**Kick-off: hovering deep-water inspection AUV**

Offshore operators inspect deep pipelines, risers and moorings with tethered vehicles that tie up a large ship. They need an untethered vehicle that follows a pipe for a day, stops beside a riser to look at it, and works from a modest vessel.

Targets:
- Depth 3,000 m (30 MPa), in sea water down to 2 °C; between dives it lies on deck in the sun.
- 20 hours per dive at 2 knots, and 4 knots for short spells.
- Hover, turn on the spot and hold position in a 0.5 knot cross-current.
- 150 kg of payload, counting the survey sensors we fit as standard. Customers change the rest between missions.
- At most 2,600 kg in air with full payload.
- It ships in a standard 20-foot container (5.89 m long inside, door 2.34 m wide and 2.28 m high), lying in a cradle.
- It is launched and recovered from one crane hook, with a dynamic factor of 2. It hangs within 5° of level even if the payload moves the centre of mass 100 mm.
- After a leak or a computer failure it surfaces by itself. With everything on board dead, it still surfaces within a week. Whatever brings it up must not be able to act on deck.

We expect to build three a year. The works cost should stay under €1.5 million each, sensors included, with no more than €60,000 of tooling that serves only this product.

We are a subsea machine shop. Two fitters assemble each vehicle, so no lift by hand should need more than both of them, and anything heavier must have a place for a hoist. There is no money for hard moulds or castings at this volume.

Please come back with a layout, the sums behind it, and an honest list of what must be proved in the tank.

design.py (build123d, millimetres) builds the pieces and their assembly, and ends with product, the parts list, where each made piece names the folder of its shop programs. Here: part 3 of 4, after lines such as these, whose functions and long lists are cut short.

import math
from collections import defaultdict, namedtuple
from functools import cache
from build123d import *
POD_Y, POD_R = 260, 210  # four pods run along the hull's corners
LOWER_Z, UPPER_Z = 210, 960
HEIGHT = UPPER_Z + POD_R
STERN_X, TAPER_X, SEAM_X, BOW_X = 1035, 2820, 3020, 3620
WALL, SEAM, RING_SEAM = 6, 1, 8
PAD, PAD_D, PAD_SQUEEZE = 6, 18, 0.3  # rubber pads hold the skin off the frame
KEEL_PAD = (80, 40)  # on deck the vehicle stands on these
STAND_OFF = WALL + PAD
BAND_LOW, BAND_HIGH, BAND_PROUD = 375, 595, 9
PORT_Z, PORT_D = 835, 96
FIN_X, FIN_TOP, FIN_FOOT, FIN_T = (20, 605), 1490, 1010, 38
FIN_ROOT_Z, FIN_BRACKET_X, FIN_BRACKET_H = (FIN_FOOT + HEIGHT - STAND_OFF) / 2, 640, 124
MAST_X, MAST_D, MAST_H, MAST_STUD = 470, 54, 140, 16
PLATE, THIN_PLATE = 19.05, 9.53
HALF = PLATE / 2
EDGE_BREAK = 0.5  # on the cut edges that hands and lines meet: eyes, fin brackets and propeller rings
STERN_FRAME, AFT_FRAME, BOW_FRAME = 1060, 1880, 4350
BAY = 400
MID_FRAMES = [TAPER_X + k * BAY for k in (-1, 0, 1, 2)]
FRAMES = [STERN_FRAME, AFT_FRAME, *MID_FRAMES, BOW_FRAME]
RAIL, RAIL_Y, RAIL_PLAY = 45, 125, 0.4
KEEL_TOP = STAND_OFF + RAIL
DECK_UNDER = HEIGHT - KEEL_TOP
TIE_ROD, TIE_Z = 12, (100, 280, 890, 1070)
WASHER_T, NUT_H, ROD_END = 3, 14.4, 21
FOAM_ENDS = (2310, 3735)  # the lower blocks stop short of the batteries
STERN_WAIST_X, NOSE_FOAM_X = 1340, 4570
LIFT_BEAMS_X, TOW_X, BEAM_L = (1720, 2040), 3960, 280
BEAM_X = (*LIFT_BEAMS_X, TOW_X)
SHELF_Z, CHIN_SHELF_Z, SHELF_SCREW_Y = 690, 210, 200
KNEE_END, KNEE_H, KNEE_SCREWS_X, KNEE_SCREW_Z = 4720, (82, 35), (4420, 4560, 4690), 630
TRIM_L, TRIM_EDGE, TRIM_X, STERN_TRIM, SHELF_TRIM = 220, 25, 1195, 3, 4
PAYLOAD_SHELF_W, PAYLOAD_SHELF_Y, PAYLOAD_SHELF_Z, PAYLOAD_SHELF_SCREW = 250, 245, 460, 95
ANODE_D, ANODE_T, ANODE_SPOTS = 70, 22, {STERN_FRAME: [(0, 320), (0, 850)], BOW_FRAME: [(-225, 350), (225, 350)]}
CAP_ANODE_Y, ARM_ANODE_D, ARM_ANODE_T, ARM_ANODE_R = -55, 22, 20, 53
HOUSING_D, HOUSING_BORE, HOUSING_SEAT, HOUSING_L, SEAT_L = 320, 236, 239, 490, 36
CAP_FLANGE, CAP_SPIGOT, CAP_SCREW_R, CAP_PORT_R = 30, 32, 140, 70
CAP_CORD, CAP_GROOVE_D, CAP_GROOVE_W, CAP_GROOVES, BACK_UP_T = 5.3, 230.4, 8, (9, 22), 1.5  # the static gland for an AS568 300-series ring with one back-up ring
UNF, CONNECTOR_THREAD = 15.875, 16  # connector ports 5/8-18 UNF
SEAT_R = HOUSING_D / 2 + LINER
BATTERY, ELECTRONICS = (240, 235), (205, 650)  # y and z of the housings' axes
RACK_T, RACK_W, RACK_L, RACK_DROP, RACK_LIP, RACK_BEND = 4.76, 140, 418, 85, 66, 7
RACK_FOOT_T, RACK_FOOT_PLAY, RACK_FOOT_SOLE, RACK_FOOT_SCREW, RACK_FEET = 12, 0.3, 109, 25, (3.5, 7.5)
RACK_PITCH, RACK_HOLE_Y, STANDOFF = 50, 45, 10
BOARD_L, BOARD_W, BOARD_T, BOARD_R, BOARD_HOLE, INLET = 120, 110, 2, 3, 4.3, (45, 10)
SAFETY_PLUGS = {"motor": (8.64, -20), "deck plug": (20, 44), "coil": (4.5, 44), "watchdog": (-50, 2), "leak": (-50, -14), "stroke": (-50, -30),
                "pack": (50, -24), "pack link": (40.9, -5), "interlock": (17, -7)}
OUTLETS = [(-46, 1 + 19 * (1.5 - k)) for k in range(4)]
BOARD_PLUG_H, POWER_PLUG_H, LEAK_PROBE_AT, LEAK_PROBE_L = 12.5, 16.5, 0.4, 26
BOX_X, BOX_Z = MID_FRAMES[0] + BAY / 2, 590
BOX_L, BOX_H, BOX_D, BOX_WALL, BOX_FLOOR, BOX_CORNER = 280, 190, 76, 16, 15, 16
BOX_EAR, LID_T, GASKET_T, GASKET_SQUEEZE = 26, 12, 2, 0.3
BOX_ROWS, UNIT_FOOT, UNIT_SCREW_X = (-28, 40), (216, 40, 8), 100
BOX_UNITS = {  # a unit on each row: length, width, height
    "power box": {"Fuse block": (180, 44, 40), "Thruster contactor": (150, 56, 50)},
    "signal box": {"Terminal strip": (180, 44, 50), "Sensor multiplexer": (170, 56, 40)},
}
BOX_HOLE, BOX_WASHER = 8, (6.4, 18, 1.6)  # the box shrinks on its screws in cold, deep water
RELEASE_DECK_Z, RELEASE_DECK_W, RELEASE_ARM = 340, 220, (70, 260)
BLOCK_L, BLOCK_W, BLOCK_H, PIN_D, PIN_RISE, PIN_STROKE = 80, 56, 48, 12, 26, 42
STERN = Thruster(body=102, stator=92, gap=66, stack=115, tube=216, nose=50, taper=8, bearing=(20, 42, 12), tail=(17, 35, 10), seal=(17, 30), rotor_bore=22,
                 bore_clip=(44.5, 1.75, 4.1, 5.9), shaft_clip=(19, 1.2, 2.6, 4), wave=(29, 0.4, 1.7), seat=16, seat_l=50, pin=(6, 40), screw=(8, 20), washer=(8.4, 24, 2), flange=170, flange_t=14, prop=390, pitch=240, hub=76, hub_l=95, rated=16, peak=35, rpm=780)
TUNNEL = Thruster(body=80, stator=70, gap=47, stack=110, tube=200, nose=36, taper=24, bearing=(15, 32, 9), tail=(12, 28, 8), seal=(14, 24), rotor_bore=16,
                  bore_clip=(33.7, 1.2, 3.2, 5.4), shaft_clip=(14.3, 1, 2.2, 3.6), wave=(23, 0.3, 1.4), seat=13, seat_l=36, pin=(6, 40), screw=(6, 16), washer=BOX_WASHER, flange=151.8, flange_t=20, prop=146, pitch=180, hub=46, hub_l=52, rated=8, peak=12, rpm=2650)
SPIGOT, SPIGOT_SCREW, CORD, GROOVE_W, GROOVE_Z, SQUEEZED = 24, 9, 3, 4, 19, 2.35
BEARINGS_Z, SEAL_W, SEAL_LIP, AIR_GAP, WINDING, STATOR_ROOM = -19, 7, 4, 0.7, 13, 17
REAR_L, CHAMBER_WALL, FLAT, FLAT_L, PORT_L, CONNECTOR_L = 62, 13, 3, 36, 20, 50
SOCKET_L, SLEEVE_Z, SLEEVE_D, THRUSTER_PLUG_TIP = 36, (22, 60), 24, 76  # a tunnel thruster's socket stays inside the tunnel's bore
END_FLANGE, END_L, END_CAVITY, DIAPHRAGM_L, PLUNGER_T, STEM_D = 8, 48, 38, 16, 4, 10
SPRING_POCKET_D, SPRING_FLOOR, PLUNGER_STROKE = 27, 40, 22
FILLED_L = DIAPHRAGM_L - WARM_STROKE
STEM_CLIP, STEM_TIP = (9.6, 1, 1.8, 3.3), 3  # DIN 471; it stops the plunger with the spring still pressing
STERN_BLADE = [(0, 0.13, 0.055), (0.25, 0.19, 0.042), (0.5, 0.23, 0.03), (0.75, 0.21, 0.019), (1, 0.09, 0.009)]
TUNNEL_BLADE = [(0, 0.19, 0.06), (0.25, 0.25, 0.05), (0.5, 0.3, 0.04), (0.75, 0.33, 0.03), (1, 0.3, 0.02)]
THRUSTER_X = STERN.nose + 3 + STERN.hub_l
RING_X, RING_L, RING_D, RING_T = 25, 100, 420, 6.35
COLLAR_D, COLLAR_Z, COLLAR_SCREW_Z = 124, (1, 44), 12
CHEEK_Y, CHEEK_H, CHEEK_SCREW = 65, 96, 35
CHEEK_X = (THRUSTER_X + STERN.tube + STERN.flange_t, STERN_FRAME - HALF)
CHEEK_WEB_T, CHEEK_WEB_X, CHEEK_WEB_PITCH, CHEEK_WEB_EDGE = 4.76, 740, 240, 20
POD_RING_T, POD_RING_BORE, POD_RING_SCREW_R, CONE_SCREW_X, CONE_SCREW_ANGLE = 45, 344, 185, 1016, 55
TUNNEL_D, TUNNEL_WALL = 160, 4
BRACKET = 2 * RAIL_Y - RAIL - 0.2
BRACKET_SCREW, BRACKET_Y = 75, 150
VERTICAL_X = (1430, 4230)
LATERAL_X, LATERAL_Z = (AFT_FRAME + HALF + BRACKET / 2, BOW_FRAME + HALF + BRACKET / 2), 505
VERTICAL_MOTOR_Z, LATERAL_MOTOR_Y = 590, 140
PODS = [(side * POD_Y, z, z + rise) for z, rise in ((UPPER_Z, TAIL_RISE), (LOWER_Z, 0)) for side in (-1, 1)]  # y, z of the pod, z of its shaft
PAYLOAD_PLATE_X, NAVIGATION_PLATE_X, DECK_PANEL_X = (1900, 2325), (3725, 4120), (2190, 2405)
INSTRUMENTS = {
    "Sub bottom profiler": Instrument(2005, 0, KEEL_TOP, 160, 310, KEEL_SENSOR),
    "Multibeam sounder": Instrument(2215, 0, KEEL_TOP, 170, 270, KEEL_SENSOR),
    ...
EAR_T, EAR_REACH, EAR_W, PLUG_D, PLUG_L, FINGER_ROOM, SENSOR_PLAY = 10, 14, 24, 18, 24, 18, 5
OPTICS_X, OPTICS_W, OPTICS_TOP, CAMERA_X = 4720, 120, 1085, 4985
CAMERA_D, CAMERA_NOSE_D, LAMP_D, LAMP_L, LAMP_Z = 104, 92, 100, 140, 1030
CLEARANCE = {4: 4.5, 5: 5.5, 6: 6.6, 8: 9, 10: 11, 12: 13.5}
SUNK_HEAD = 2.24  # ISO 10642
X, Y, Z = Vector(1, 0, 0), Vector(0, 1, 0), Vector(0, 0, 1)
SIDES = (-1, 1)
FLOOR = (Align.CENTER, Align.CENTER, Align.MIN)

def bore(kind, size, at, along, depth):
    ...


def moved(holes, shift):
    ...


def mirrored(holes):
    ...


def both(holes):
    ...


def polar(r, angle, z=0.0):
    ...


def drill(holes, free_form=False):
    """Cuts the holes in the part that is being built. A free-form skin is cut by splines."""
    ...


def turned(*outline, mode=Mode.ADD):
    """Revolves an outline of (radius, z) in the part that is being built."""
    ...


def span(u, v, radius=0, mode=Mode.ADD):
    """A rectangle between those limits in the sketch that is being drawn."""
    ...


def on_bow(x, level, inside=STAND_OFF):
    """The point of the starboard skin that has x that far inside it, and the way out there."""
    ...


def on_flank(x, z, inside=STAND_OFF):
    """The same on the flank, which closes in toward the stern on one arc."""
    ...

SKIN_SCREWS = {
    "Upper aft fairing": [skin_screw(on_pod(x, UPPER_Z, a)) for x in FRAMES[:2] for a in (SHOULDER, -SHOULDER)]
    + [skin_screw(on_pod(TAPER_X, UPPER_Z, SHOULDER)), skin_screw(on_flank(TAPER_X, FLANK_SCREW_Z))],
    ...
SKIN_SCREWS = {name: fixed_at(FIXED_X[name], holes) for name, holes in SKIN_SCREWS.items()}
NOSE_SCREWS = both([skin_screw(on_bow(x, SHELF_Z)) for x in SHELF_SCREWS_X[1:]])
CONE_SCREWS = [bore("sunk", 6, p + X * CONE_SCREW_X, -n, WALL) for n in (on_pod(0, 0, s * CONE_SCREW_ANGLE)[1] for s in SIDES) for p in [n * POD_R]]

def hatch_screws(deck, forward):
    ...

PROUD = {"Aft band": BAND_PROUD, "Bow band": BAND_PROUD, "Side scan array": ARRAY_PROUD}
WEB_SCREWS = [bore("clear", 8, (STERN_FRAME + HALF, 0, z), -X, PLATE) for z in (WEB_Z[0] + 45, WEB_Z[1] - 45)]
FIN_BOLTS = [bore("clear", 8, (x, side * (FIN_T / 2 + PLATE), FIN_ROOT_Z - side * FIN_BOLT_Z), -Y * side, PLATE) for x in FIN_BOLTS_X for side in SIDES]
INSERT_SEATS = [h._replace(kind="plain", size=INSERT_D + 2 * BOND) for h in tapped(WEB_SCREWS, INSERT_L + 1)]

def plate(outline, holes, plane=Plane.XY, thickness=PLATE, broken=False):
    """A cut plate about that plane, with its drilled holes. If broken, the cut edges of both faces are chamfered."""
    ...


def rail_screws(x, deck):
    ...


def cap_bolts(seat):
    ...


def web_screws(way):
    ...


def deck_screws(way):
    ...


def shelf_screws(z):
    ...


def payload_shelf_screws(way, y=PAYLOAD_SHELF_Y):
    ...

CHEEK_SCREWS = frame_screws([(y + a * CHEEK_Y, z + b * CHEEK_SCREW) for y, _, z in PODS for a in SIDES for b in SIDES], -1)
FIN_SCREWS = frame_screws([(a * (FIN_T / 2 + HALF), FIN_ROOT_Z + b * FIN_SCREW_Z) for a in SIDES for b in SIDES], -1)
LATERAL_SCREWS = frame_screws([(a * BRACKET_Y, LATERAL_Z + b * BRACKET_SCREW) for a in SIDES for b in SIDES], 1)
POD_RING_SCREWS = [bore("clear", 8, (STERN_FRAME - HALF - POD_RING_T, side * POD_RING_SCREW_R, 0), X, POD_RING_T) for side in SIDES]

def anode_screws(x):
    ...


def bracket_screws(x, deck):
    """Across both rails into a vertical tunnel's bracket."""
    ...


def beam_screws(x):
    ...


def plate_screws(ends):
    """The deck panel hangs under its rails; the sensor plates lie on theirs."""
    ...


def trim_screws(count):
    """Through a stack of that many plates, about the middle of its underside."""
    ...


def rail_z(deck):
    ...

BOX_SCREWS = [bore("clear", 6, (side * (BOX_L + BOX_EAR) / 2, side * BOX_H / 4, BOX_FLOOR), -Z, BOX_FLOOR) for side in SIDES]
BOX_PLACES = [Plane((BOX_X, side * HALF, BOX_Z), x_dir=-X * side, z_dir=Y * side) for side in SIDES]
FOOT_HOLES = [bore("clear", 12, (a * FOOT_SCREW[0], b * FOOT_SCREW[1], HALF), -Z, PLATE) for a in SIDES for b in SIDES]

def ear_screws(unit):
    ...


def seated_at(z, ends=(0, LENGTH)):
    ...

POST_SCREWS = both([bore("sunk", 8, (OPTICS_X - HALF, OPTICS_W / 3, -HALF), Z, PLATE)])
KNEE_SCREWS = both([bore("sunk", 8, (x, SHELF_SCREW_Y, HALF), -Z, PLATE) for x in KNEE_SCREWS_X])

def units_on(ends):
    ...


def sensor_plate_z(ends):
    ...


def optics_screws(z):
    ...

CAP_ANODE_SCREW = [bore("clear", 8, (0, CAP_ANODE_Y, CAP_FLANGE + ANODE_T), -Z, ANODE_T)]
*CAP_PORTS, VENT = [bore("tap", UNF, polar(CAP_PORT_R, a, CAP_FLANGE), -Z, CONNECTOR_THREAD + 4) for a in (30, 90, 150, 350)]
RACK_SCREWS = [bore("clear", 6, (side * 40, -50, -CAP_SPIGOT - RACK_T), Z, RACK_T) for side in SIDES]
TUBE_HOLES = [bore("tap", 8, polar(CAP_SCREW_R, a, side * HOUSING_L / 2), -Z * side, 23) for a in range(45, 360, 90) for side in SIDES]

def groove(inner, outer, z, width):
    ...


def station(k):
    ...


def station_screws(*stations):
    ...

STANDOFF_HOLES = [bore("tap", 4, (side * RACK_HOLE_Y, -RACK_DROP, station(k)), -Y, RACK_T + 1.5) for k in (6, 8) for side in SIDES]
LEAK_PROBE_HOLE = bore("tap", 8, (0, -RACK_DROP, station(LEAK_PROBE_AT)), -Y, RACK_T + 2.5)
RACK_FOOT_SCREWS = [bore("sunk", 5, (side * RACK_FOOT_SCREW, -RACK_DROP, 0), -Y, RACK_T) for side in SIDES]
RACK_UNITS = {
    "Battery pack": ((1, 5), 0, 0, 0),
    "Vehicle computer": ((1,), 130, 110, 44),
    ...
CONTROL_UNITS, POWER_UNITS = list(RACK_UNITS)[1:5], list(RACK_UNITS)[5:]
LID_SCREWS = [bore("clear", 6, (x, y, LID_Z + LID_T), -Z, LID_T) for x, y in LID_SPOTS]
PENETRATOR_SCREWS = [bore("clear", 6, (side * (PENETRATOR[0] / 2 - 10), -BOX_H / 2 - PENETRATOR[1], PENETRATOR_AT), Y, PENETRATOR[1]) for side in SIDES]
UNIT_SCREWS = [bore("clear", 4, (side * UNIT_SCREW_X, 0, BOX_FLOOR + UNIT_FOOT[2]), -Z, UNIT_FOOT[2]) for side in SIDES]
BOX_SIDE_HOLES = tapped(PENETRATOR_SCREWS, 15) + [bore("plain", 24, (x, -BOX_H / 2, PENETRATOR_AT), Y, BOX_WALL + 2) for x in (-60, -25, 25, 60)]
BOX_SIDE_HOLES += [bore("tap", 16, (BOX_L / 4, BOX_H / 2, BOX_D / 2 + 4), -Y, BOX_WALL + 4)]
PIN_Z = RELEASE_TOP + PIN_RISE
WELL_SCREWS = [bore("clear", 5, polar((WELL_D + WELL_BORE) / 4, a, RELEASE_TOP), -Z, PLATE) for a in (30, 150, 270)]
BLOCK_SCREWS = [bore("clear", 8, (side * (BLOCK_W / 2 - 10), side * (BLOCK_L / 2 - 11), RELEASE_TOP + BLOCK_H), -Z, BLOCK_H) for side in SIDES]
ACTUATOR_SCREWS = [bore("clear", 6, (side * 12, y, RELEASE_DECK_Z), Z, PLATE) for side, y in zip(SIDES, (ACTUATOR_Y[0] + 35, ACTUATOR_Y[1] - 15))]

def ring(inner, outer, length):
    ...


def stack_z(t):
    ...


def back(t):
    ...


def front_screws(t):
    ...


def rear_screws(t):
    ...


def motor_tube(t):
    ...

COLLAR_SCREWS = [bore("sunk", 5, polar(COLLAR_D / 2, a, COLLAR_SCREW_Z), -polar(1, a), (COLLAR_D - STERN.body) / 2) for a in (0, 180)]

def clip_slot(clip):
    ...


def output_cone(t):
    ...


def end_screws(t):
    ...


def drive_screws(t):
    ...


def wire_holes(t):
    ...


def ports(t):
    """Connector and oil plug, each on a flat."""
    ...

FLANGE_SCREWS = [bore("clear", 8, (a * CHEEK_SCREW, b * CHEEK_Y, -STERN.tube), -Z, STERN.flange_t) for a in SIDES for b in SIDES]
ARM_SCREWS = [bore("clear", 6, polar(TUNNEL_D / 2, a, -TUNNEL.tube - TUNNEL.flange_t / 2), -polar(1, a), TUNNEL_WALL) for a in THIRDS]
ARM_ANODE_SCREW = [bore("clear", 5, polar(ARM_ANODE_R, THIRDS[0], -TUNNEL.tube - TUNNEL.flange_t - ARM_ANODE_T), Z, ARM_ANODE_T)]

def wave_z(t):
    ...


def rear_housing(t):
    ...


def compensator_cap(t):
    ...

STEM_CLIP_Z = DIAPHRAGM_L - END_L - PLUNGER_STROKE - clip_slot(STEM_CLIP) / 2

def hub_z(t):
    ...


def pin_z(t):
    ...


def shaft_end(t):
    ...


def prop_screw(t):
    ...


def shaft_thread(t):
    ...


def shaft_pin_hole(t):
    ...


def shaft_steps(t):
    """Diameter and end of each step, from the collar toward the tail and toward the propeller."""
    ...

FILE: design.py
def shaft_side(steps, start, way):
    """Each step ends in a chamfer, or in a lead-in cone where the next is hardly thinner."""
    points = []
    for (d, end), (following, _) in zip(steps, [*steps[1:], (0, 0)]):
        run, drop = (0.5, 0.4) if d - following > 1.5 else (2, (d - following) / 2)
        points += [(d / 2, start), (d / 2, end - way * run), (d / 2 - drop, end)]
        start = end
    return list(dict.fromkeys(points))


def shaft_collar(t):
    return t.rotor_bore + 4, stack_z(t)[1] + 2, BEARINGS_Z


def shaft(t):
    (tail, front), (collar, low, high) = shaft_steps(t), shaft_collar(t)
    with BuildPart() as part:
        turned((0, tail[-1][1]), *shaft_side(tail, low, -1)[::-1], (collar / 2, low), (collar / 2, high), *shaft_side(front, high, 1), (0, front[-1][1]))
        groove(t.shaft_clip[0], t.bearing[0] + 1, high + 2 * t.bearing[2] + clip_slot(t.shaft_clip) / 2, clip_slot(t.shaft_clip))
        drill(shaft_thread(t) + shaft_pin_hole(t))
    return part.part


def propeller(t, hand):
    """Three blades of elliptic section, which push alike both ways; their pitch eases at the root. The hub lies between the drive pin and the shaft's end washer."""
    r, start, rows = t.hub / 2, hub_z(t), STERN_BLADE if t == STERN else TUNNEL_BLADE
    middle, root = start + 0.36 * t.hub_l + 3, 0.6 * r
    with BuildPart() as blade:
        for share, chord, thickness in rows:
            radius = root + share * (t.prop / 2 + 0.5 - root)
            angle = min(math.degrees(math.atan2(t.pitch, 2 * math.pi * radius)), 50)
            with BuildSketch(Plane.YZ.offset(radius).shift_origin((radius, 0, middle))):
                Ellipse(chord * t.prop / 2, thickness * t.prop / 2, rotation=hand * angle)
        loft()
        Cylinder(t.prop / 2, 4 * t.prop, mode=Mode.INTERSECT)
    with BuildPart() as part:
        with BuildSketch(Plane.XZ):
            with BuildLine():
                tip = (t.washer[1] / 2 + 2.5, start + t.hub_l)
                Polyline((r, middle + 0.15 * t.hub_l), (r, start), (0, start), (0, tip[1]), tip)
                TangentArc((r, middle + 0.15 * t.hub_l), tip, tangent=(0, 1))
            make_face()
        revolve(axis=Axis.Z)
        with PolarLocations(0, 3, 15):
            add(blade.part)
        with Locations((0, 0, start)):
            Cylinder(t.seat / 2 + 0.15, t.seat_l + 1, align=FLOOR, mode=Mode.SUBTRACT)
            Box(t.pin[1] + 1, t.pin[0] + 0.3, t.pin[0] + 3, align=FLOOR, mode=Mode.SUBTRACT)
        with Locations((0, 0, shaft_end(t) - 0.2)):
            Cylinder(t.washer[1] / 2 + 0.5, t.hub_l, align=FLOOR, mode=Mode.SUBTRACT)
    return part.part


def make_stern_motor_tube():
    return motor_tube(STERN)


def make_tunnel_motor_tube():
    return motor_tube(TUNNEL)


def make_stern_output_cone():
    return output_cone(STERN)


def make_tunnel_output_cone():
    return output_cone(TUNNEL)


def make_stern_rear_housing():
    return rear_housing(STERN)


def make_tunnel_rear_housing():
    return rear_housing(TUNNEL)


def make_stern_compensator_cap():
    return compensator_cap(STERN)


def make_tunnel_compensator_cap():
    return compensator_cap(TUNNEL)


def make_stern_shaft():
    return shaft(STERN)


def make_tunnel_shaft():
    return shaft(TUNNEL)


def make_right_hand_propeller():
    return propeller(STERN, 1)


def make_left_hand_propeller():
    return propeller(STERN, -1)


def make_tunnel_propeller():
    return propeller(TUNNEL, 1)


def make_stator(t):
    (low, high), r, inner = stack_z(t), t.stator / 2, t.gap / 2
    with BuildPart() as part:
        turned((inner, low), (inner + 1.5, low), (inner + 1.5, low - WINDING), (r - 3, low - WINDING), (r - 3, low), (r, low), (r, high), (r - 3, high), (r - 3, high + WINDING),
               (inner + 1.5, high + WINDING), (inner + 1.5, high), (inner, high))
    return part.part


def make_rotor(t):
    (low, high), r = stack_z(t), t.gap / 2 - AIR_GAP
    with BuildPart() as part:
        turned((t.rotor_bore / 2, low - 2), (r, low - 2), (r, high + 2), (t.rotor_bore / 2, high + 2))
    return part.part


def make_motor_drive():
    with BuildPart() as module:
        Box(44, 24, 10, align=FLOOR)
        drill(moved(drive_screws(STERN), Z * (STERN.tube + 12)))
    return module.part


def make_bearing_ring(size, outer):
    """The balls are drawn as a rib of the outer ring, in the inner ring's raceway"""
    d, outside, width = size
    race, play = (d + 0.32 * (outside - d)) / 2, 0 if outer else 0.03
    balls = [(race + 0.2, width / 4 - play), (race - 1 - play, width / 3 - play), (race - 1 - play, 2 * width / 3 + play), (race + 0.2, 3 * width / 4 + play)]
    with BuildPart() as part:
        add(ring(2 * race + 0.4, outside, width) if outer else ring(d, 2 * race, width))
        turned(*balls, mode=Mode.ADD if outer else Mode.SUBTRACT)
    return part.part


def make_shaft_circlip(size):
    groove_d, thickness, width, lug = size
    r = groove_d / 2
    with BuildPart() as clip:
        with BuildSketch():
            with Locations((0, 0.2 * width)):
                Circle(r + 0.8 * width)
            span((-1.4 * lug, 1.4 * lug), (0, -2 * r))
            Circle(r + lug, mode=Mode.INTERSECT)
            Circle(r, mode=Mode.SUBTRACT)
            span((-0.45 * lug, 0.45 * lug), (0, -2 * r), mode=Mode.SUBTRACT)
        extrude(amount=thickness)
    return clip.part


def make_bore_circlip(t):
    groove_d, thickness, width, lug = t.bore_clip
    r = groove_d / 2
    with BuildPart() as clip:
        with BuildSketch():
            Circle(r)
            with Locations((0, -0.2 * width)):
                Circle(r - 0.8 * width, mode=Mode.SUBTRACT)
            span((-1.4 * lug, 1.4 * lug), (lug - r, -r))
            Circle(r, mode=Mode.INTERSECT)
            span((-0.6 * lug, 0.6 * lug), (0, -2 * r), mode=Mode.SUBTRACT)
        extrude(amount=thickness)
    return clip.part


def make_wave_washer(t):
    inner, sheet, height = t.wave
    waves = [Edge.make_spline([polar(d / 2, a, (height - sheet) * math.cos(math.radians(1.5 * a)) ** 2) for a in range(0, 360, 10)], periodic=True) for d in (inner, t.tail[1] - 0.4)]
    with BuildPart() as washer:
        extrude(Face.make_surface_from_curves(*waves), amount=sheet, dir=Z)
    return washer.part


def make_shaft_seal(t):
    """Its sea side lies on z = 0, and the sprung lip faces the oil at +z."""
    r, outer = t.seal[0] / 2, t.seal[1] / 2
    with BuildPart() as seal:
        turned((r + 1.5, 0), (outer - 0.5, 0), (outer, 0.7), (outer, SEAL_W), (outer - 1.3, SEAL_W), (outer - 1.3, 2), (r + 2.3, 2), (r + 2.3, SEAL_W - 0.5), (r + 1.4, SEAL_W - 0.5), (r, 5), (r + 1.4, 2))
    return seal.part


# ---- Propeller rings, welded to their struts and collar
def make_guard_collar():
    inner, r, (low, high) = STERN.body / 2 + 0.05, COLLAR_D / 2, COLLAR_Z
    with BuildPart() as collar:
        turned((inner + 1, low), (r, low), (r, high - 1), (r - 1, high), (inner, high), (inner, low + 1))
        drill(COLLAR_SCREWS)
    return collar.part


def strut_outline():
    """Radius and z; it is swept aft from the collar to the ring's leading part."""
    tip, lead = math.sqrt((RING_D / 2 - RING_T) ** 2 - (RING_T / 2) ** 2), THRUSTER_X - RING_X - RING_L
    with BuildSketch() as outline:
        Polygon((COLLAR_D / 2, COLLAR_Z[0] + 4), (tip, lead + 3), (tip, lead + 33), (COLLAR_D / 2, COLLAR_Z[1] - 4), align=None)
    return outline.sketch


def make_guard_strut():
    with BuildPart() as strut:
        extrude(Plane.XZ * strut_outline(), amount=RING_T / 2, both=True)
    return strut.part


def make_propeller_ring():
    with BuildPart() as hoop:
        Cylinder(RING_D / 2, RING_L, align=FLOOR)
        Cylinder(RING_D / 2 - RING_T, RING_L, align=FLOOR, mode=Mode.SUBTRACT)
        chamfer(hoop.edges().filter_by(GeomType.CIRCLE), EDGE_BREAK)
    return hoop.part


CHEEK_HOLES = [bore("tap", 8, (x, 0, side * CHEEK_SCREW), X * way, 24) for x, way in zip(CHEEK_X, (1, -1)) for side in SIDES]
CHEEK_WEB_HOLES = [bore("clear", 6, (k * CHEEK_WEB_PITCH, side * CHEEK_Y, CHEEK_WEB_T / 2), -Z, CHEEK_WEB_T) for k in (-1, 0, 1) for side in SIDES]
CHEEK_HOLES += [bore("tap", 6, (CHEEK_WEB_X + k * CHEEK_WEB_PITCH, 0, side * CHEEK_H / 2), -Z * side, 13) for k in (-1, 0, 1) for side in SIDES]


def cheek_web_outline():
    with BuildSketch() as outline:
        RectangleRounded(2 * (CHEEK_WEB_PITCH + CHEEK_WEB_EDGE), 2 * CHEEK_Y + PLATE, 6)
        with GridLocations(CHEEK_WEB_PITCH / 2, 0, 4, 1):
            Circle(36, mode=Mode.SUBTRACT)
    return outline.sketch


def make_cheek_web():
    """One over and one under a pair of cheeks close them into a box, which is stiff against sway and twist."""
    return plate(cheek_web_outline(), CHEEK_WEB_HOLES, thickness=CHEEK_WEB_T)


def cheek_outline():
    with BuildSketch() as outline:
        span(CHEEK_X, (-CHEEK_H / 2, CHEEK_H / 2))
        with Locations((sum(CHEEK_X) / 2, 0)):
            with GridLocations(200, 0, 3, 1):
                SlotOverall(170, 50, mode=Mode.SUBTRACT)
    return outline.sketch

def make_thruster_cheek():
    """Two of them carry a stern thruster off the stern frame."""
    return plate(cheek_outline(), CHEEK_HOLES, Plane.XZ)


POD_RING_THREADS = [bore("tap", 6, h.at + h.along * STAND_OFF, h.along, 16) for h in both(CONE_SCREWS)]


def make_pod_ring():
    with BuildPart() as part:
        with BuildSketch(Plane.YZ.offset(STERN_FRAME - HALF)):
            Circle(POD_R - STAND_OFF)
            Circle(POD_RING_BORE / 2, mode=Mode.SUBTRACT)
        extrude(amount=-POD_RING_T)
        drill(POD_RING_SCREWS + POD_RING_THREADS)
    return part.part


# The plug's sleeve passes through one side, and a key reaches the oil plug through the other
TUNNEL_HOLES = ARM_SCREWS + [bore("plain", d, (side * TUNNEL_D / 2, 0, back(TUNNEL) + PORT_L), -X * side, TUNNEL_WALL + 4) for side, d in ((1, SLEEVE_D + 2), (-1, 16))]
TUNNEL_BRACKET_HOLES = [bore("tap", 8, (a * BRACKET / 2, b * BRACKET_SCREW, 0), -X * a, 24) for a in SIDES for b in SIDES]


def tunnel_ends(which):
    """For each end: its place along z, and how far it moves for each mm along x and along y."""
    if which == "vertical":
        return [(WALL + 2 - VERTICAL_MOTOR_Z, 0, 0), (HEIGHT - WALL - 2 - VERTICAL_MOTOR_Z, 0, 0)]
    spot, normal = on_flank(LATERAL_X[0], LATERAL_Z, 0) if which == "aft" else on_bow(LATERAL_X[1], LATERAL_Z, 0)
    reach = round(-spot.Y) - (WALL + 3 if which == "aft" else 6)
    return [(side * reach - LATERAL_MOTOR_Y, side * round(normal.X / normal.Y, 2), -side * round(normal.Z / normal.Y, 2)) for side in SIDES]


def tunnel(which):
    with BuildPart() as tube:
        with Locations((0, 0, -HEIGHT)):
            add(ring(TUNNEL_D - 2 * TUNNEL_WALL, TUNNEL_D, 2 * HEIGHT))
        for (z, by_x, by_y), keep in zip(tunnel_ends(which), (Keep.TOP, Keep.BOTTOM)):
            split(bisect_by=Plane((0, 0, z), z_dir=(-by_x, -by_y, 1)), keep=keep)
        drill(TUNNEL_HOLES)
    return tube.part


def make_vertical_tunnel():
    return tunnel("vertical")


def make_aft_lateral_tunnel():
    return tunnel("aft")


def make_bow_lateral_tunnel():
    return tunnel("bow")


def tunnel_bracket_outline():
    with BuildSketch() as outline:
        RectangleRounded(BRACKET, BRACKET, 6)
        Circle(TUNNEL_D / 2 + 0.2, mode=Mode.SUBTRACT)
    return outline.sketch


def make_tunnel_bracket():
    return plate(tunnel_bracket_outline(), TUNNEL_BRACKET_HOLES)


# ======== Standard parts, modelled simply
def hexagon(flats, z, height, mode=Mode.ADD):
    extrude(Face(Wire.make_polygon([polar(flats / math.sqrt(3), a, z) for a in range(0, 360, 60)])), amount=height, dir=Z, mode=mode)


def make_cap_screw(d, length):
    head, key = {4: (7, 3), 5: (8.5, 4), 6: (10, 5), 8: (13, 6), 10: (16, 8), 12: (18, 10)}[d]
    with BuildPart() as screw:
        turned((0, -length), (d / 2 - 0.6, -length), (d / 2, 0.6 - length), (d / 2, 0), (head / 2, 0), (head / 2, 0.9 * d), (head / 2 - 0.1 * d, d), (0, d))
        hexagon(key, 0.45 * d, d, Mode.SUBTRACT)
    return screw.part


def make_flush_screw(d, length):
    head = SUNK_HEAD * d / 2
    with BuildPart() as screw:
        turned((0, -length), (d / 2 - 0.6, -length), (d / 2, 0.6 - length), (d / 2, d / 2 - head), (head, 0), (0, 0))
        hexagon({5: 3, 6: 4, 8: 5, 10: 6}[d], -0.44 * d, d, Mode.SUBTRACT)
    return screw.part


def make_lock_nut():
    with BuildPart() as nut:
        hexagon(18, 0, 10.8)
        Cylinder(8.4, NUT_H, align=FLOOR)
        Cylinder(TIE_ROD / 2, NUT_H, align=FLOOR, mode=Mode.SUBTRACT)
    return nut.part


def make_rod(d, length):
    with BuildPart() as part:
        turned((0, 0), (d / 2 - 0.6, 0), (d / 2, -0.6), (d / 2, 0.6 - length), (d / 2 - 0.6, -length), (0, -length))
    return part.part


def make_o_ring(inner, cord):
    with BuildPart() as part:
        Torus((inner + cord) / 2, cord / 2)
    return part.part


def make_dowel_pin(d, length):
    with BuildPart() as pin:
        Cylinder(d / 2, length, align=FLOOR)
        chamfer(pin.edges().filter_by(GeomType.CIRCLE), d / 10)
    return pin.part


def make_pad(proud):
    return ring(CLEARANCE[6], PAD_D, PAD + proud + 2 * PAD_SQUEEZE)


def make_keel_pad():
    with BuildPart() as pad:
        Box(*KEEL_PAD, PAD + PAD_SQUEEZE, align=FLOOR)
    return pad.part


def make_saddle_liner():
    return ring(HOUSING_D - PAD_SQUEEZE, 2 * SEAT_R + PAD_SQUEEZE, PLATE)


def make_standoff():
    with BuildPart() as post:
        hexagon(7, 0, STANDOFF)
        turned((0, -6), (2, -6), (2, 0), (0, 0))
        turned((0, 2), (2, 2), (2, STANDOFF), (0, STANDOFF), mode=Mode.SUBTRACT)
    return post.part


def make_leak_probe():
    """Reaches through the rack to the bottom of the tube."""
    with BuildPart() as probe:
        hexagon(11, 0, 8)
        turned((0, -LEAK_PROBE_L), (3.4, -LEAK_PROBE_L), (4, 0.6 - LEAK_PROBE_L), (4, 0), (0, 0))
    return probe.part


def make_subsea_connector():
    """A bulkhead socket, 5/8-18 UNF with a face O-ring, with its keyed plug and locking sleeve."""
    with BuildPart() as connector:
        turned((0, -CONNECTOR_THREAD), (UNF / 2, -CONNECTOR_THREAD), (UNF / 2, 0), (11, 0), (11, 10), (9, 10), (9, 14), (11, 14), (11, 36), (7, 40), (6, CONNECTOR_L), (0, CONNECTOR_L))
    return connector.part


def make_thruster_socket():
    """The bulkhead half, 5/8-18 UNF with a face O-ring; it closes the oil chamber without its plug."""
    with BuildPart() as socket:
        turned((0, -CONNECTOR_THREAD), (UNF / 2, -CONNECTOR_THREAD), (UNF / 2, 0), (11, 0), (11, 14), (8, 14), (8, SOCKET_L), (0, SOCKET_L))
    return socket.part


def make_thruster_plug():
    (start, end), r = SLEEVE_Z, SLEEVE_D / 2
    with BuildPart() as plug:
        turned((0, SOCKET_L), (8, SOCKET_L), (8, start), (r, start), (r, end), (7, end + 4), (6, THRUSTER_PLUG_TIP), (0, THRUSTER_PLUG_TIP))
    return plug.part


def make_relief_valve():
    """Lets a pack's gas out, and takes the vacuum pump that proves the seals."""
    with BuildPart() as valve:
        turned((0, -CONNECTOR_THREAD), (UNF / 2, -CONNECTOR_THREAD), (UNF / 2, 0), (8, 0), (8, 16), (0, 16))
        hexagon(19, 0, 10)
    return valve.part


def make_oil_plug():
    with BuildPart() as plug:
        turned((0, -8), (5, -8), (5, 0), (7, 0), (7, 3), (0, 3))
        hexagon(5, -2, 5, Mode.SUBTRACT)
    return plug.part


# ======== Assembly: where each copy lies, what it moves with, and the order in which it goes in
PLACES, BODIES, JOINS, ORDER, JOINTS, DRIVES, CABLES, SCREWS = defaultdict(list), {"hull": []}, [], [], [], [], [], {}
HERE, STANCE = Location(), Rot(0, 0, -90)
CAP, FLUSH = "Cap screw", "Flush screw"


def numbers(vector, digits=3):
    return [round(v, digits) + 0.0 for v in Vector(vector)]


def facing(at, way):
    return Plane(at, z_dir=way).location


class Bench:
    """One stage of the assembly, on axes of its own. With a name it is built aside. A move leads from a piece's place outward."""

    def __init__(self, at=HERE, name=None):
        self.at, self.name, self.steps = STANCE * at, name, [] if name else ORDER

    def point(self, spot):
        return (self.at * Pos(spot)).position

    def way(self, move):
        return self.point(move) - self.at.position

    def place(self, piece, at=HERE, body="hull"):
        PLACES[piece].append(self.at * at)
        copy = f"{piece}-{len(PLACES[piece])}"
        if body != "hull":
            BODIES.setdefault(body, []).append(copy)
        return copy

    def step(self, copies, *moves, **words):
        if len(moves) == 1:
            words |= {"from": numbers(self.way(moves[0]).normalized(), 5), "travel": round(moves[0].length)}
        elif moves:
            words["path"] = [numbers(self.way(move)) for move in moves]
        self.steps.append({"put": copies, **words})

    def put(self, piece, *moves, at=HERE, body="hull"):
        copy = self.place(piece, at, body)
        self.step([copy], *moves)
        return copy

    def put_all(self, piece, move, places):
        copies = [self.place(piece, at) for at in places]
        self.step(copies, move)
        return copies

    def fit(self, group, *moves, **words):
        ORDER.append({"group": group.name, "steps": group.steps})
        self.step([f"@{group.name}"], *moves, **words)

    def screw(self, kind, length, holes, body="hull"):
        piece, ways = f"{kind} M{holes[0].size}x{length}, locking patch", defaultdict(list)
        SCREWS[piece] = f"{'ISO4762' if kind == CAP else 'ISO10642'} M{holes[0].size}x{length}"
        for h in holes:
            ways[tuple(numbers(h.along, 5))].append(self.place(piece, facing(h.at, -h.along), body))
        for along, copies in ways.items():
            self.step(copies, -Vector(along) * (length + 1))

    def cable(self, d, *corners, finish="black rubber"):
        """A cable over those corners, each rounded to three diameters and a little more."""
        spots = [self.point(c) for c in corners]
        ways = [(b - a).normalized() for a, b in zip(spots, spots[1:])]
        through = [(spots[0], ways[0])]
        for spot, before, after in zip(spots[1:], ways, ways[1:]):
            run = 3.1 * d * math.tan(math.radians(before.get_angle(after) / 2))
            through += [(spot - before * run, before), (spot + after * run, after)]
        through.append((spots[-1], ways[-1]))
        CABLES.append({"d": d, "finish": finish, "through": [["hull", numbers(p, 1), numbers(w)] for p, w in through]})


hull = Bench()


def bearing(bench, piece, z, move, shaft_copy, axis):
    inner = bench.place(f"{piece} inner ring", Pos(0, 0, z), axis)
    bench.step([inner, bench.place(f"{piece} outer ring", Pos(0, 0, z))], move)
    JOINS.append([inner, shaft_copy, "press"])


def port_places(t):
    return [facing(h.at, -h.along) for h in ports(t)]


def thruster(t, axis, at):
    """Builds one aside, as far as its drive pin."""
    size = "Stern" if t == STERN else "Tunnel"
    spindle, casing, tail, cap, unit = (Bench(at, f"{axis} {part}") for part in ("shaft", "stator", "rear housing", "compensator", "motor"))
    front, rear, width = Z * (shaft_end(t) + 30), -Z * (t.tube + shaft_end(t)), t.bearing[2]
    spindle_copy = spindle.put(f"{size} shaft", body=axis)
    for k in range(2):
        bearing(spindle, f"{size} thrust bearing", BEARINGS_Z + k * width, front, spindle_copy, axis)
    spindle.put(f"{size} shaft circlip", front, at=Pos(0, 0, BEARINGS_Z + 2 * width), body=axis)
    cone = unit.put(f"{size} output cone")
    JOINS.append([unit.put(f"{size} shaft seal", rear, at=Pos(0, 0, t.nose - SEAL_LIP) * Rot(180, 0, 0)), cone, "press"])
    unit.put(f"{size} O-ring", -Z * SPIGOT, at=Pos(0, 0, -GROOVE_Z))
    unit.fit(spindle, rear)
    unit.put(f"{size} bore circlip", rear, at=Pos(0, 0, BEARINGS_Z - t.bore_clip[1]))
    magnets = unit.put(f"{size} motor rotor", rear, body=axis)
    bearing(unit, f"{size} tail bearing", SPIGOT - t.tube - t.tail[2], -Z * SPIGOT, spindle_copy, axis)
    tube = casing.put(f"{size} motor tube")
    winding = casing.put(f"{size} motor stator", rear)
    JOINS.extend([[magnets, spindle_copy, "glue"], [winding, tube, "glue"]])
    unit.fit(casing, rear)
    unit.screw(FLUSH, 12, front_screws(t))
    tail.put(f"{size} rear housing")
    tail.put(f"{size} O-ring", Z * SPIGOT, at=Pos(0, 0, GROOVE_Z - t.tube))
    tail.put(f"{size} wave washer", Z * SPIGOT, at=Pos(0, 0, wave_z(t)))
    tail.put("Motor drive", -Z * REAR_L, at=Pos(0, 0, drive_screws(t)[0].at.Z))
    tail.screw(CAP, 16, drive_screws(t))
    tail.put("Subsea connector" if t == STERN else "Thruster socket", X * 20, at=port_places(t)[0])  # wired to the drive while the chamber is open
    if t == TUNNEL:
        tail.put("Thruster anode", -Z * REAR_L, at=facing(ARM_ANODE_SCREW[0].at + Z * ARM_ANODE_T, -Z))
        tail.screw(CAP, 30, ARM_ANODE_SCREW)
    unit.fit(tail, -Z * 2 * SPIGOT)
    unit.screw(FLUSH, 12, rear_screws(t))
    unit.put(f"{size} diaphragm", -Z * END_L, at=Pos(0, 0, back(t)))
    cap.put(f"{size} compensator cap")
    cap.put("Compensator spring", Z * END_L, at=Pos(0, 0, back(t) - SPRING_FLOOR))
    cap.put("Stern plunger" if t == STERN else "Plunger", Z * 2 * END_L, at=Pos(0, 0, back(t) - FILLED_L))
    cap.put("Plunger circlip", -Z * 2 * STEM_TIP, at=Pos(0, 0, back(t) - FILLED_L + STEM_CLIP_Z - clip_slot(STEM_CLIP) / 2))
    unit.fit(cap, -Z * END_L)
    unit.screw(CAP, 16, end_screws(t))
    unit.put("Oil plug", -X * 12, at=port_places(t)[1])
    # The m6 pin is only a light drive fit in its reamed hole, and the hub's slot keeps it in
    JOINS.append([unit.put(f"{size} drive pin", X * t.pin[1], at=facing((-t.pin[1] / 2, 0, pin_z(t)), X), body=axis), spindle_copy, "press"])
    socket, module, wire_y = ports(t)[0].at, drive_screws(t)[0].at.Z, wire_holes(t)[1].at.Y
    unit.cable(4, socket - X * CONNECTOR_THREAD, (0, 0, socket.Z), (0, 0, module), finish="red plastic")
    for x, side in ((-2.6, 1), (0, 1), (2.6, 1), (0, -1)):  # three phases on one side, Hall sensors on the other
        unit.cable(2.5, (x, side * 12, module + 5), (x, side * wire_y, module + 5), (x, side * wire_y, SPIGOT + 4 - t.tube), (x, side * (t.gap / 2 + 1.5), stack_z(t)[0] - 4), finish="red plastic")
    JOINTS.append({"name": axis, "type": "hinge", "on": "hull", "moves": axis, "at": numbers(unit.at.position), "axis": numbers(unit.way(Z))})
    DRIVES.append({"joint": axis, "by": [winding, magnets], "rated": t.rated, "peak": t.peak, "speed": 6 * t.rpm, "brake": False})
    return unit


def fit_propeller(bench, t, piece, axis):
    bench.put(piece, Z * (RING_L + t.seat_l), body=axis)
    bench.put(f"Large washer M{t.screw[0]}", Z * t.hub_l, at=Pos(0, 0, shaft_end(t)), body=axis)
    bench.screw(CAP, t.screw[1], [prop_screw(t)], axis)


def connector_tip(t, at):
    return (at * Pos(ports(t)[0].at + X * (CONNECTOR_L if t == STERN else THRUSTER_PLUG_TIP))).position


def tunnel_thruster(axis, piece, at, brackets):
    unit, tube = thruster(TUNNEL, axis, at), Bench(at, f"{axis} tunnel")
    fit_propeller(unit, TUNNEL, "Tunnel propeller", axis)
    duct = tube.put(piece)
    fixed, _ = (tube.put("Tunnel bracket", Z * way * HEIGHT, at=place) for place, way in zip(brackets, SIDES))
    JOINS.append([fixed, duct, "glue"])  # the tube slides in the other bracket as it shrinks in cold, deep water
    tube.fit(unit, Z * HEIGHT)
    tube.screw(CAP, 16, ARM_SCREWS)
    tube.put("Thruster plug", X * CONNECTOR_L, at=port_places(TUNNEL)[0])
    return tube


def bay(name, frames, x):
    """Two frames on their centre web."""
    bench = Bench(Pos(x, 0, 0), name)
    bench.put("Centre web")
    for piece, way in zip(frames, SIDES):
        bench.put(piece, X * way * 30, at=Pos(way * BAY / 2, 0, 0))
        bench.screw(FLUSH, 40, moved(web_screws(-way), X * way * BAY / 2))
    return bench


WELL = Pos(SEAM_X, 0, 0)
ON_PIN = Plane((0, 0, PIN_Z), x_dir=X, z_dir=Y).location


def release():
    deck, actuator = Bench(WELL, "release"), Bench(WELL * ON_PIN, "release actuator")
    deck.put("Release deck", at=Pos(0, 0, RELEASE_DECK_Z + HALF))
    deck.put("Weight well", -Z * 30)
    deck.screw(CAP, 30, WELL_SCREWS)
    deck.put("Release block", Z * 30)
    deck.screw(CAP, 60, BLOCK_SCREWS)
    actuator.step([actuator.place("Actuator case"), actuator.place("Actuator rod", body="release pin")])
    actuator.put("Release pin", -Z * 20, body="release pin")
    deck.fit(actuator, Y * 2 * BLOCK_L)
    deck.screw(CAP, 30, ACTUATOR_SCREWS)
    return deck


def stack_trim(bench, count, move):
    for k in range(count):
        bench.put("Trim weight", move, at=Pos(0, 0, HALF + k * PLATE))
    bench.screw(CAP, 20 * (count + 1), trim_screws(count))


def build_frame():
    hull.fit(bay("battery bay", ("Battery frame", "Aft well frame"), BOX_X))
    hull.fit(release(), X * 30)
    hull.screw(FLUSH, 40, moved(deck_screws(1), X * MID_FRAMES[1]))
    hull.fit(bay("electronics bay", ("Fore well frame", "Electronics frame"), BOX_X + 2 * BAY), X * 30)
    hull.screw(FLUSH, 40, moved(deck_screws(-1), X * MID_FRAMES[2]))
    for deck, piece, way in ((False, "Keel rail", -Z), (True, "Deck rail", Z)):
        hull.put_all(piece, way * 2 * RAIL, [Pos(0, side * RAIL_Y, rail_z(deck)) for side in SIDES])
        hull.screw(FLUSH, 70, [h for x in MID_FRAMES for h in rail_screws(x, deck)])
    for piece, x, travel in (("Aft frame", AFT_FRAME, -900), ("Stern frame", STERN_FRAME, -50), ("Bow frame", BOW_FRAME, 50)):
        hull.put(piece, X * travel, at=Pos(x, 0, 0))
        hull.screw(FLUSH, 70, rail_screws(x, False) + rail_screws(x, True))
    for x in BEAM_X:
        hull.put("Lift beam", -Y * 650, at=Pos(x, 0, DECK_UNDER - HALF))
        hull.screw(CAP, 40, beam_screws(x))
    for piece, at, feet in (("Lifting eye", HERE, LIFT_BEAMS_X), ("Towing eye", Pos(TOW_X, 0, 0), [TOW_X])):
        bench = Bench(HERE, piece.lower())
        eye = bench.put(piece, at=at)
        JOINS.extend([eye, foot, "weld"] for foot in bench.put_all("Eye foot", -Z * 30, [Pos(x, 0, DECK_UNDER + HALF) for x in feet]))
        hull.fit(bench, Z * 100)
        hull.screw(CAP, 40, [h for x in feet for h in moved(FOOT_HOLES, (x, 0, DECK_UNDER + HALF))])
    stack_trim(Bench(Pos(TRIM_X, 0, KEEL_TOP)), STERN_TRIM, -Y * 650)
    for x in ANODE_SPOTS:
        holes = moved(anode_screws(x), X * x)
        hull.put_all("Anode", X * 30, [facing(h.at - X * ANODE_T, X) for h in holes])
        hull.screw(CAP, 30, holes)
    hull.put_all("Thruster cheek", -X * 30, [Pos(0, y + side * CHEEK_Y, z) for y, _, z in PODS for side in SIDES])
    hull.screw(FLUSH, 40, moved(CHEEK_SCREWS, X * STERN_FRAME))
    hull.put_all("Pod ring", -X * 750, [Pos(0, y, z) for y, z, _ in PODS])
    hull.screw(CAP, 60, [h for y, z, _ in PODS for h in moved(POD_RING_SCREWS, (0, y, z))])
    web = Bench(HERE, "stern web")
    edge = web.put("Stern web")
    JOINS.extend([insert, edge, "glue"] for insert in web.put_all("Threaded insert", X * 30, [facing(h.at, h.along) for h in INSERT_SEATS]))
    hull.fit(web, -X * 200)
    hull.screw(CAP, 40, WEB_SCREWS)
    fin = Bench(HERE, "fin")
    fin.put("Fin")
    for side in SIDES:
        fin.put("Fin bracket", Y * side * 30, at=Pos(0, side * (FIN_T / 2 + HALF), FIN_ROOT_Z) * Rot(90 + 90 * side, 0, 0))
    fin.screw(CAP, 70, FIN_BOLTS)
    hull.fit(fin, -X * 750)
    hull.screw(FLUSH, 40, moved(FIN_SCREWS, X * STERN_FRAME))
    hull.put("Mast", Z * 50, at=Pos(MAST_X, 0, FIN_TOP))


VERTICALS = [Pos(x, 0, VERTICAL_MOTOR_Z) * Rot(0, 0, 180) for x in VERTICAL_X]
LATERALS = [Plane((x, LATERAL_MOTOR_Y, LATERAL_Z), x_dir=X, z_dir=Y).location for x in LATERAL_X]
STERN_AXES = [Plane((THRUSTER_X, y, z), x_dir=Z if pod == LOWER_Z else -Z, z_dir=-X).location for y, pod, z in PODS]
STERN_NAMES = [f"{level} {side} propeller" for level in ("upper", "lower") for side in ("starboard", "port")]


def fit_tunnels():
    for end, x, at in zip(("aft", "bow"), VERTICAL_X, VERTICALS):
        brackets = [Pos(0, 0, rail_z(deck) - VERTICAL_MOTOR_Z) * Rot(0, 0, 90) for deck in (False, True)]
        hull.fit(tunnel_thruster(f"{end} vertical propeller", "Vertical tunnel", at, brackets), Z * (HEIGHT + 50))
        hull.screw(FLUSH, 60, bracket_screws(x, False) + bracket_screws(x, True))
    for end, x, at in zip(("aft", "bow"), (AFT_FRAME, BOW_FRAME), LATERALS):
        brackets = [Pos(0, 0, side * BRACKET_Y - LATERAL_MOTOR_Y) for side in SIDES]
        hull.fit(tunnel_thruster(f"{end} lateral propeller", f"{end.title()} lateral tunnel", at, brackets), X * 20, -Y * 900)
        for pair in (LATERAL_SCREWS[:2], LATERAL_SCREWS[2:]):
            hull.screw(FLUSH, 40, moved(pair, X * x))


def stand(bench, units):
    for name, unit in INSTRUMENTS.items():
        if unit in units:
            bench.put(name, -Z * (unit.height + 2 * PLUG_L) if unit.z == KEEL_TOP else Z * (unit.below + 20), at=Pos(unit[:3]))
            bench.screw(CAP, 20, moved(ear_screws(unit), unit[:3]))


def fit_instruments():
    for piece, ends in (("Payload plate", PAYLOAD_PLATE_X), ("Navigation plate", NAVIGATION_PLATE_X)):
        hull.put(piece, -Y * 650, at=Pos(0, 0, sensor_plate_z(ends)))
        hull.screw(CAP, 20, plate_screws(ends))
    sockets = Bench(HERE, "deck panel")
    sockets.put("Deck panel", at=Pos(0, 0, sensor_plate_z(DECK_PANEL_X)))
    stand(sockets, units_on(DECK_PANEL_X))
    hull.fit(sockets, -Z * 70, -Y * 650)
    for side in SIDES:
        hull.screw(CAP, 20, [h for h in plate_screws(DECK_PANEL_X) if h.at.Y * side > 0])
    fit_tunnels()
    for piece, z in (("Chin shelf", CHIN_SHELF_Z), ("Sensor shelf", SHELF_Z)):
        bench = Bench(HERE, piece.lower())
        bench.put(piece, at=Pos(0, 0, z))
        if z == SHELF_Z:
            bench.put_all("Shelf knee", -Z * 30, [Pos(0, side * SHELF_SCREW_Y, 0) for side in SIDES])
            bench.screw(FLUSH, 40, moved(KNEE_SCREWS, Z * z))
            bench.put("Optics post", Z * 30, at=Pos(OPTICS_X - HALF, 0, 0))
            bench.screw(FLUSH, 40, moved(POST_SCREWS, Z * z))
            for unit, level in (("Camera", PORT_Z), ("Lamp", LAMP_Z)):
                bench.put(unit, X * 60, at=Plane((OPTICS_X, 0, level), x_dir=Z, z_dir=X).location)
                bench.screw(CAP, 30, moved(optics_screws(level), X * (OPTICS_X - HALF)))
        stand(bench, seated_at(z + HALF))
        hull.fit(bench, X * 300)
        hull.screw(FLUSH, 40, moved(shelf_screws(z) + shelf_screws(KNEE_SCREW_Z) * (z == SHELF_Z), X * BOW_FRAME))


def fit_junction_boxes():
    for name, plane in zip(BOX_UNITS, BOX_PLACES):
        box, filler = Bench(plane.location, name), BOX_SIDE_HOLES[-1]
        box.put("Junction box")
        for unit, y in zip(BOX_UNITS[name], BOX_ROWS):
            box.put(unit, Z * BOX_D, at=Pos(0, y, 0))
            box.screw(CAP, 16, moved(UNIT_SCREWS, Y * y))
        box.put("Penetrator", -Y * 20)
        box.screw(CAP, 35, PENETRATOR_SCREWS)
        box.put("Box compensator", Y * 20, at=facing(filler.at, Y))
        box.put("Box gasket", Z * 20, at=Pos(0, 0, BOX_D - GASKET_SQUEEZE / 2))
        box.put("Box lid", Z * 20)
        box.screw(CAP, 30, LID_SCREWS)
        (near, far), (first, second) = BOX_ROWS, (size[1] / 2 for size in BOX_UNITS[name].values())
        for h in BOX_SIDE_HOLES[2:-1]:
            box.cable(12, h.at, (h.at.X, near - first, h.at.Z), finish="red plastic")
            box.cable(10, (h.at.X, near + first, h.at.Z), (h.at.X, far - second, h.at.Z), finish="red plastic")
        hull.fit(box, plane.z_dir * 480)
        web = Bench(plane.location)
        web.put_all("Large washer M6", Z * 20, [Pos(h.at) for h in BOX_SCREWS])
        web.screw(CAP, 30, moved(BOX_SCREWS, Z * BOX_WASHER[2]))


def fit_payload_shelves():
    for side in SIDES:
        at = Pos(BOX_X, side * PAYLOAD_SHELF_Y, PAYLOAD_SHELF_Z)
        hull.put("Payload shelf", Y * side * 400, at=at)
        for way in SIDES:
            hull.screw(FLUSH, 40, moved(payload_shelf_screws(way, side * PAYLOAD_SHELF_Y), X * (BOX_X - way * BAY / 2)))
        stack_trim(Bench(at * Pos(0, 0, HALF) * Rot(0, 0, 90)), SHELF_TRIM, X * side * 400)


def housing_axes(x, y, z):
    """The connector cap looks into the well's bay."""
    way = 1 if x < SEAM_X else -1
    return Plane((x, y, z), x_dir=Y * way, z_dir=X * way).location


def top_of(unit):
    stations, _, height, _ = RACK_UNITS[unit]
    return Vector(0, height - RACK_DROP, station(sum(stations) / len(stations)))


BOARD_PLANE = Plane((0, STANDOFF - RACK_DROP, station(7)), x_dir=Z, z_dir=Y)


def on_board(spot, height=BOARD_PLUG_H):
    return BOARD_PLANE.from_local_coords((*spot, BOARD_T + height))


def closed_cap(piece, at, name):
    cap = Bench(at, name)
    cap.put(piece)
    for z in CAP_GROOVES:
        cap.put("Housing O-ring", -Z * CAP_SPIGOT, at=Pos(0, 0, BACK_UP_T / 2 - z))
        cap.put("Back-up ring", -Z * CAP_SPIGOT, at=Pos(0, 0, -z - CAP_GROOVE_W / 2))
    return cap


TAILS = [h.at - Z * CONNECTOR_THREAD for h in CAP_PORTS]


PROBE_TOP = LEAK_PROBE_HOLE.at + Y * 8


def power_leads():
    """Start, end and diameter of each lead."""
    (feed, link, outlets), (inertial, main, logic, monitor) = TAILS, map(top_of, POWER_UNITS)
    leads = [(PROBE_TOP, link, 3), *((start + X * 40, feed, 3) for start in (main, logic, monitor)), (main + X * INLET[1], on_board(INLET, POWER_PLUG_H), 4)]
    leads += [(on_board(spot), outlets, 3) for spot in OUTLETS] + [(main - X * 20, inertial - X * 20, 3)]
    return leads + [(start, link, 3) for start in (inertial, main, logic, monitor)]


def control_leads():
    (signals, link, actuator), (vehicle, payload, switch, emergency) = TAILS, map(top_of, CONTROL_UNITS)
    plug = {name: on_board(spot) for name, spot in SAFETY_PLUGS.items()}
    leads = [(unit + X * x, switch + X * x) for unit, x in ((vehicle, -40), (payload, -30))]
    leads += [(plug["watchdog"], vehicle - X * 10), (plug["leak"], PROBE_TOP), (plug["pack"], emergency), (plug["motor"], actuator), (plug["stroke"], actuator)]
    leads += [(start, signals) for start in (vehicle + X * 40, switch + X * 40, *(plug[name] for name in ("deck plug", "coil", "pack link", "interlock", "leak")))]
    leads += [(start, link) for start in (vehicle, payload, switch, plug["leak"], on_board(INLET))]
    return [(*ends, 3) for ends in leads]


def fit_board(cap, piece):
    cap.put_all("Standoff", Y * 10, [facing(h.at, Y) for h in STANDOFF_HOLES])
    cap.put(piece, Y * HOUSING_D, at=BOARD_PLANE.location)
    cap.screw(CAP, 8, moved(STANDOFF_HOLES, Y * (STANDOFF + BOARD_T)))
    for k, (start, end, d) in enumerate(control_leads() if piece == "Safety board" else power_leads()):
        y = 40 + 3 * k  # each lead runs at a height of its own
        if end in TAILS:
            end += polar(5.5 - d / 2, 51 * k)
        cap.cable(d, start, (start.X, y, start.Z), (end.X, end.Y, station(0.3)) if end.Z > 0 else (end.X, y, end.Z), end, finish="red plastic")

def housing(name, at, connectors, units, board_piece=None):
    ends = at * Pos(0, 0, HOUSING_L / 2), at * Rot(0, 180, 0) * Pos(0, 0, HOUSING_L / 2)
    cap, tube = closed_cap("Connector cap", ends[0], f"{name} rack"), Bench(at, name)
    for piece, h in zip((*connectors, "Relief valve"), (*CAP_PORTS, VENT)):
        cap.put(piece, Z * 20, at=Pos(h.at))
    cap.put("Anode", Z * 20, at=Pos(0, CAP_ANODE_Y, CAP_FLANGE))
    cap.screw(CAP, 30, CAP_ANODE_SCREW)
    cap.put("Rack", -Z * 20)
    cap.screw(CAP, 16, RACK_SCREWS)
    cap.put_all("Rack foot", -Y * 20, [Pos(0, 0, station(k)) for k in RACK_FEET])
    cap.screw(FLUSH, 16, [h for k in RACK_FEET for h in moved(RACK_FOOT_SCREWS, Z * station(k))])
    cap.put("Leak probe", Y * 40, at=facing(LEAK_PROBE_HOLE.at, Y))
    for unit in units:
        cap.put(unit, Y * HOUSING_D)
        cap.screw(FLUSH, 12, station_screws(*RACK_UNITS[unit][0]))
    if board_piece:
        fit_board(cap, board_piece)
    else:
        for tail in TAILS:
            cap.cable(6, tail, (tail.X, tail.Y, station(0.6)), finish="red plastic")
        for end in (tail - Y * 4.5 for tail in TAILS[::2]):
            cap.cable(2.5, PROBE_TOP, (0, 0, PROBE_TOP.Z), (end.X, end.Y, PROBE_TOP.Z), end, finish="red plastic")
    tube.put("Housing tube")
    for bench, way in ((cap, 1), (closed_cap("Blind cap", ends[1], f"{name} cap"), -1)):
        tube.put("Saddle liner", Z * way * BAY / 4, at=Pos(0, 0, way * BAY / 2 - HALF))
        tube.fit(bench, Z * way * HOUSING_L)
        tube.screw(CAP, 50, [h._replace(at=h.at - h.along * CAP_FLANGE) for h in TUBE_HOLES if h.at.Z * way > 0])
    return tube


def fit_housings():
    for x, seat in ((BOX_X, BATTERY), (BOX_X + 2 * BAY, BATTERY), (BOX_X + 2 * BAY, ELECTRONICS)):
        for side, hand in zip(SIDES, ("starboard", "port")):
            at = housing_axes(x, side * seat[0], seat[1])
            power, signal = "Subsea connector", "Signal connector"
            if seat == BATTERY:  # the battery bus runs through all four, and ends on the fore ones' inner ports
                connectors = (signal, power, signal if x < SEAM_X else "Bus terminator")[::-side]
                tube = housing(f"{'aft' if x < SEAM_X else 'fore'} {hand} battery", at, connectors, ["Battery pack"])
            elif side < 0:
                tube = housing("power housing", at, (power, signal, signal), POWER_UNITS, "Distribution board")
            else:
                tube = housing("control housing", at, (signal, signal, signal), CONTROL_UNITS, "Safety board")
            hull.fit(tube, Y * side * 450)
            for way, liner in zip((-1, 1) if x > SEAM_X else (1, -1), (len(PLACES["Saddle liner"]) - 1, len(PLACES["Saddle liner"]))):
                saddle = Bench(Pos(x + way * BAY / 2, 0, 0) * Rot(0, 0, 90 + 90 * side))
                cap = saddle.put("Battery saddle cap" if seat == BATTERY else "Electronics saddle cap", -Y * 250)
                saddle.screw(CAP, 60, cap_bolts(seat))
                JOINS.append([cap, f"Saddle liner-{liner}", "clamp"])


TIE_RODS = {  # between these faces, at these heights
    "Upper tie rod": ((STERN_FRAME - HALF, NOSE_FOAM_X), TIE_Z[2:]),
    "Aft tie rod": ((STERN_FRAME - HALF, FOAM_ENDS[0]), TIE_Z[:2]),
    "Bow tie rod": ((FOAM_ENDS[1], BOW_FRAME + HALF), TIE_Z[:2]),
}


def rod_length(piece):
    start, end = TIE_RODS[piece][0]
    return round(end - start + 2 * ROD_END)


def tie(piece, way):
    ends, heights = TIE_RODS[piece]
    spots = [Vector(0, side * POD_Y, z) for side in SIDES for z in heights]
    hull.put_all(piece, X * way * (rod_length(piece) + 700), [facing(p + X * (ends[1] + ROD_END), X) for p in spots])
    for x, out in zip(ends, SIDES):
        hull.put_all(f"Large washer M{TIE_ROD}", X * out * 25, [facing(p + X * x, X * out) for p in spots])
        hull.put_all("Lock nut", X * out * 25, [facing(p + X * (x + out * WASHER_T), X * out) for p in spots])


def handed(piece):
    return zip((piece, f"Port {piece.lower()}"), SIDES)


def fit_foam(*pieces):
    for piece in pieces:
        for name, side in handed(piece):
            hull.put(name, Y * side * 480)


def fit_buoyancy_and_housings():
    fit_foam("Lower stern foam", "Lower aft foam", "Lower bow foam")
    tie("Aft tie rod", -1)
    tie("Bow tie rod", 1)
    fit_junction_boxes()
    fit_payload_shelves()
    fit_housings()
    fit_foam("Upper stern foam", "Upper aft foam", "Upper bow foam", "Nose foam")
    for side in SIDES:
        hull.put_all("Middle foam", Y * side * 480, [Pos(BOX_X + k * BAY, 0, 0) * Rot(0, 0, 90 + 90 * side) * Pos(-BOX_X, 0, 0) for k in range(3)])
    tie("Upper tie rod", -1)


def fix_skin(piece, holes, *moves, proud=0, group=None):
    for h in holes:
        hull.put("Band pad" if proud == BAND_PROUD else "Fairing pad", -h.along * 20, at=facing(h.at + h.along * (STAND_OFF + proud + PAD_SQUEEZE), -h.along))
    hull.fit(group, *moves) if group else hull.put(piece, *moves)
    hull.screw(FLUSH, 25 + 5 * round(proud / 5), holes)


def fit_stern_thrusters():
    for y, _, z in PODS:
        for turn in (0, 180):
            cover = Bench(Pos(CHEEK_WEB_X, y, z) * Rot(turn, 0, 0) * Pos(0, 0, (CHEEK_H + CHEEK_WEB_T) / 2))
            cover.put("Cheek web", Z * 30)
            cover.screw(CAP, 16, CHEEK_WEB_HOLES)
    for axis, at, (y, z, _), hand in zip(STERN_NAMES, STERN_AXES, PODS, ("Right", "Left", "Left", "Right")):
        unit, mount = thruster(STERN, axis, at), Bench(at)
        mount.fit(unit, Z * 150)
        mount.screw(CAP, 30, FLANGE_SCREWS)
        cone = Bench(Pos(0, y, z), f"{axis} tail cone")
        if z == UPPER_Z:
            halves = cone.put("Upper cone half"), cone.put("Port upper cone half", Y * 20)
        else:
            halves = cone.put("Lower cone half"), cone.put("Lower cone half", Y * 20, at=Rot(180, 0, 0))
        JOINS.append([*halves, "glue"])
        fix_skin(None, moved(both(CONE_SCREWS), (0, y, z)), -X * (STERN_X - 50), group=cone)
        guard = Bench(at, f"{axis} ring")
        collar = guard.put("Guard collar")
        struts = guard.put_all("Guard strut", Z * RING_L, [Rot(0, 0, a) for a in range(45, 360, 90)])
        hoop = guard.put("Propeller ring", Z * RING_L, at=Pos(0, 0, THRUSTER_X - RING_X - RING_L))
        JOINS.extend([strut, other, "weld"] for strut in struts for other in (collar, hoop))
        mount.fit(guard, Z * THRUSTER_X)
        mount.screw(FLUSH, 20, COLLAR_SCREWS)
        fit_propeller(mount, STERN, f"{hand} hand propeller", axis)


def fit_skin():
    def pair(piece):
        for name, side in handed(piece):
            holes = SKIN_SCREWS[piece]
            fix_skin(name, holes if side < 0 else mirrored(holes), Y * side * 500, proud=PROUD.get(piece, 0))

    for piece in ("Lower aft fairing", "Lower bow fairing", "Upper aft fairing", "Upper bow fairing", "Side scan array"):
        pair(piece)
    nose = Bench(HERE, "nose")
    JOINS.append([nose.put("Nose"), nose.put("Lamp window", -X * 250), "glue"])
    fix_skin(None, NOSE_SCREWS, X * 250, group=nose)
    pair("Aft band")
    pair("Bow band")
    stand(hull, seated_at(KEEL_TOP))
    for k, side in enumerate(SIDES):
        pads = hull.put_all("Keel pad", -Z * 20, [Pos(x, side * RAIL_Y, WALL - PAD_SQUEEZE) for x in FRAMES[1:-1]])
        JOINS.extend([pad, f"Keel rail-{k + 1}", "glue"] for pad in pads)
    for deck, level in ((True, "deck"), (False, "keel")):
        for forward, end in ((False, "Aft"), (True, "Bow")):
            fix_skin(f"{end} {level} hatch", hatch_screws(deck, forward), Z * (220 if deck else -40))
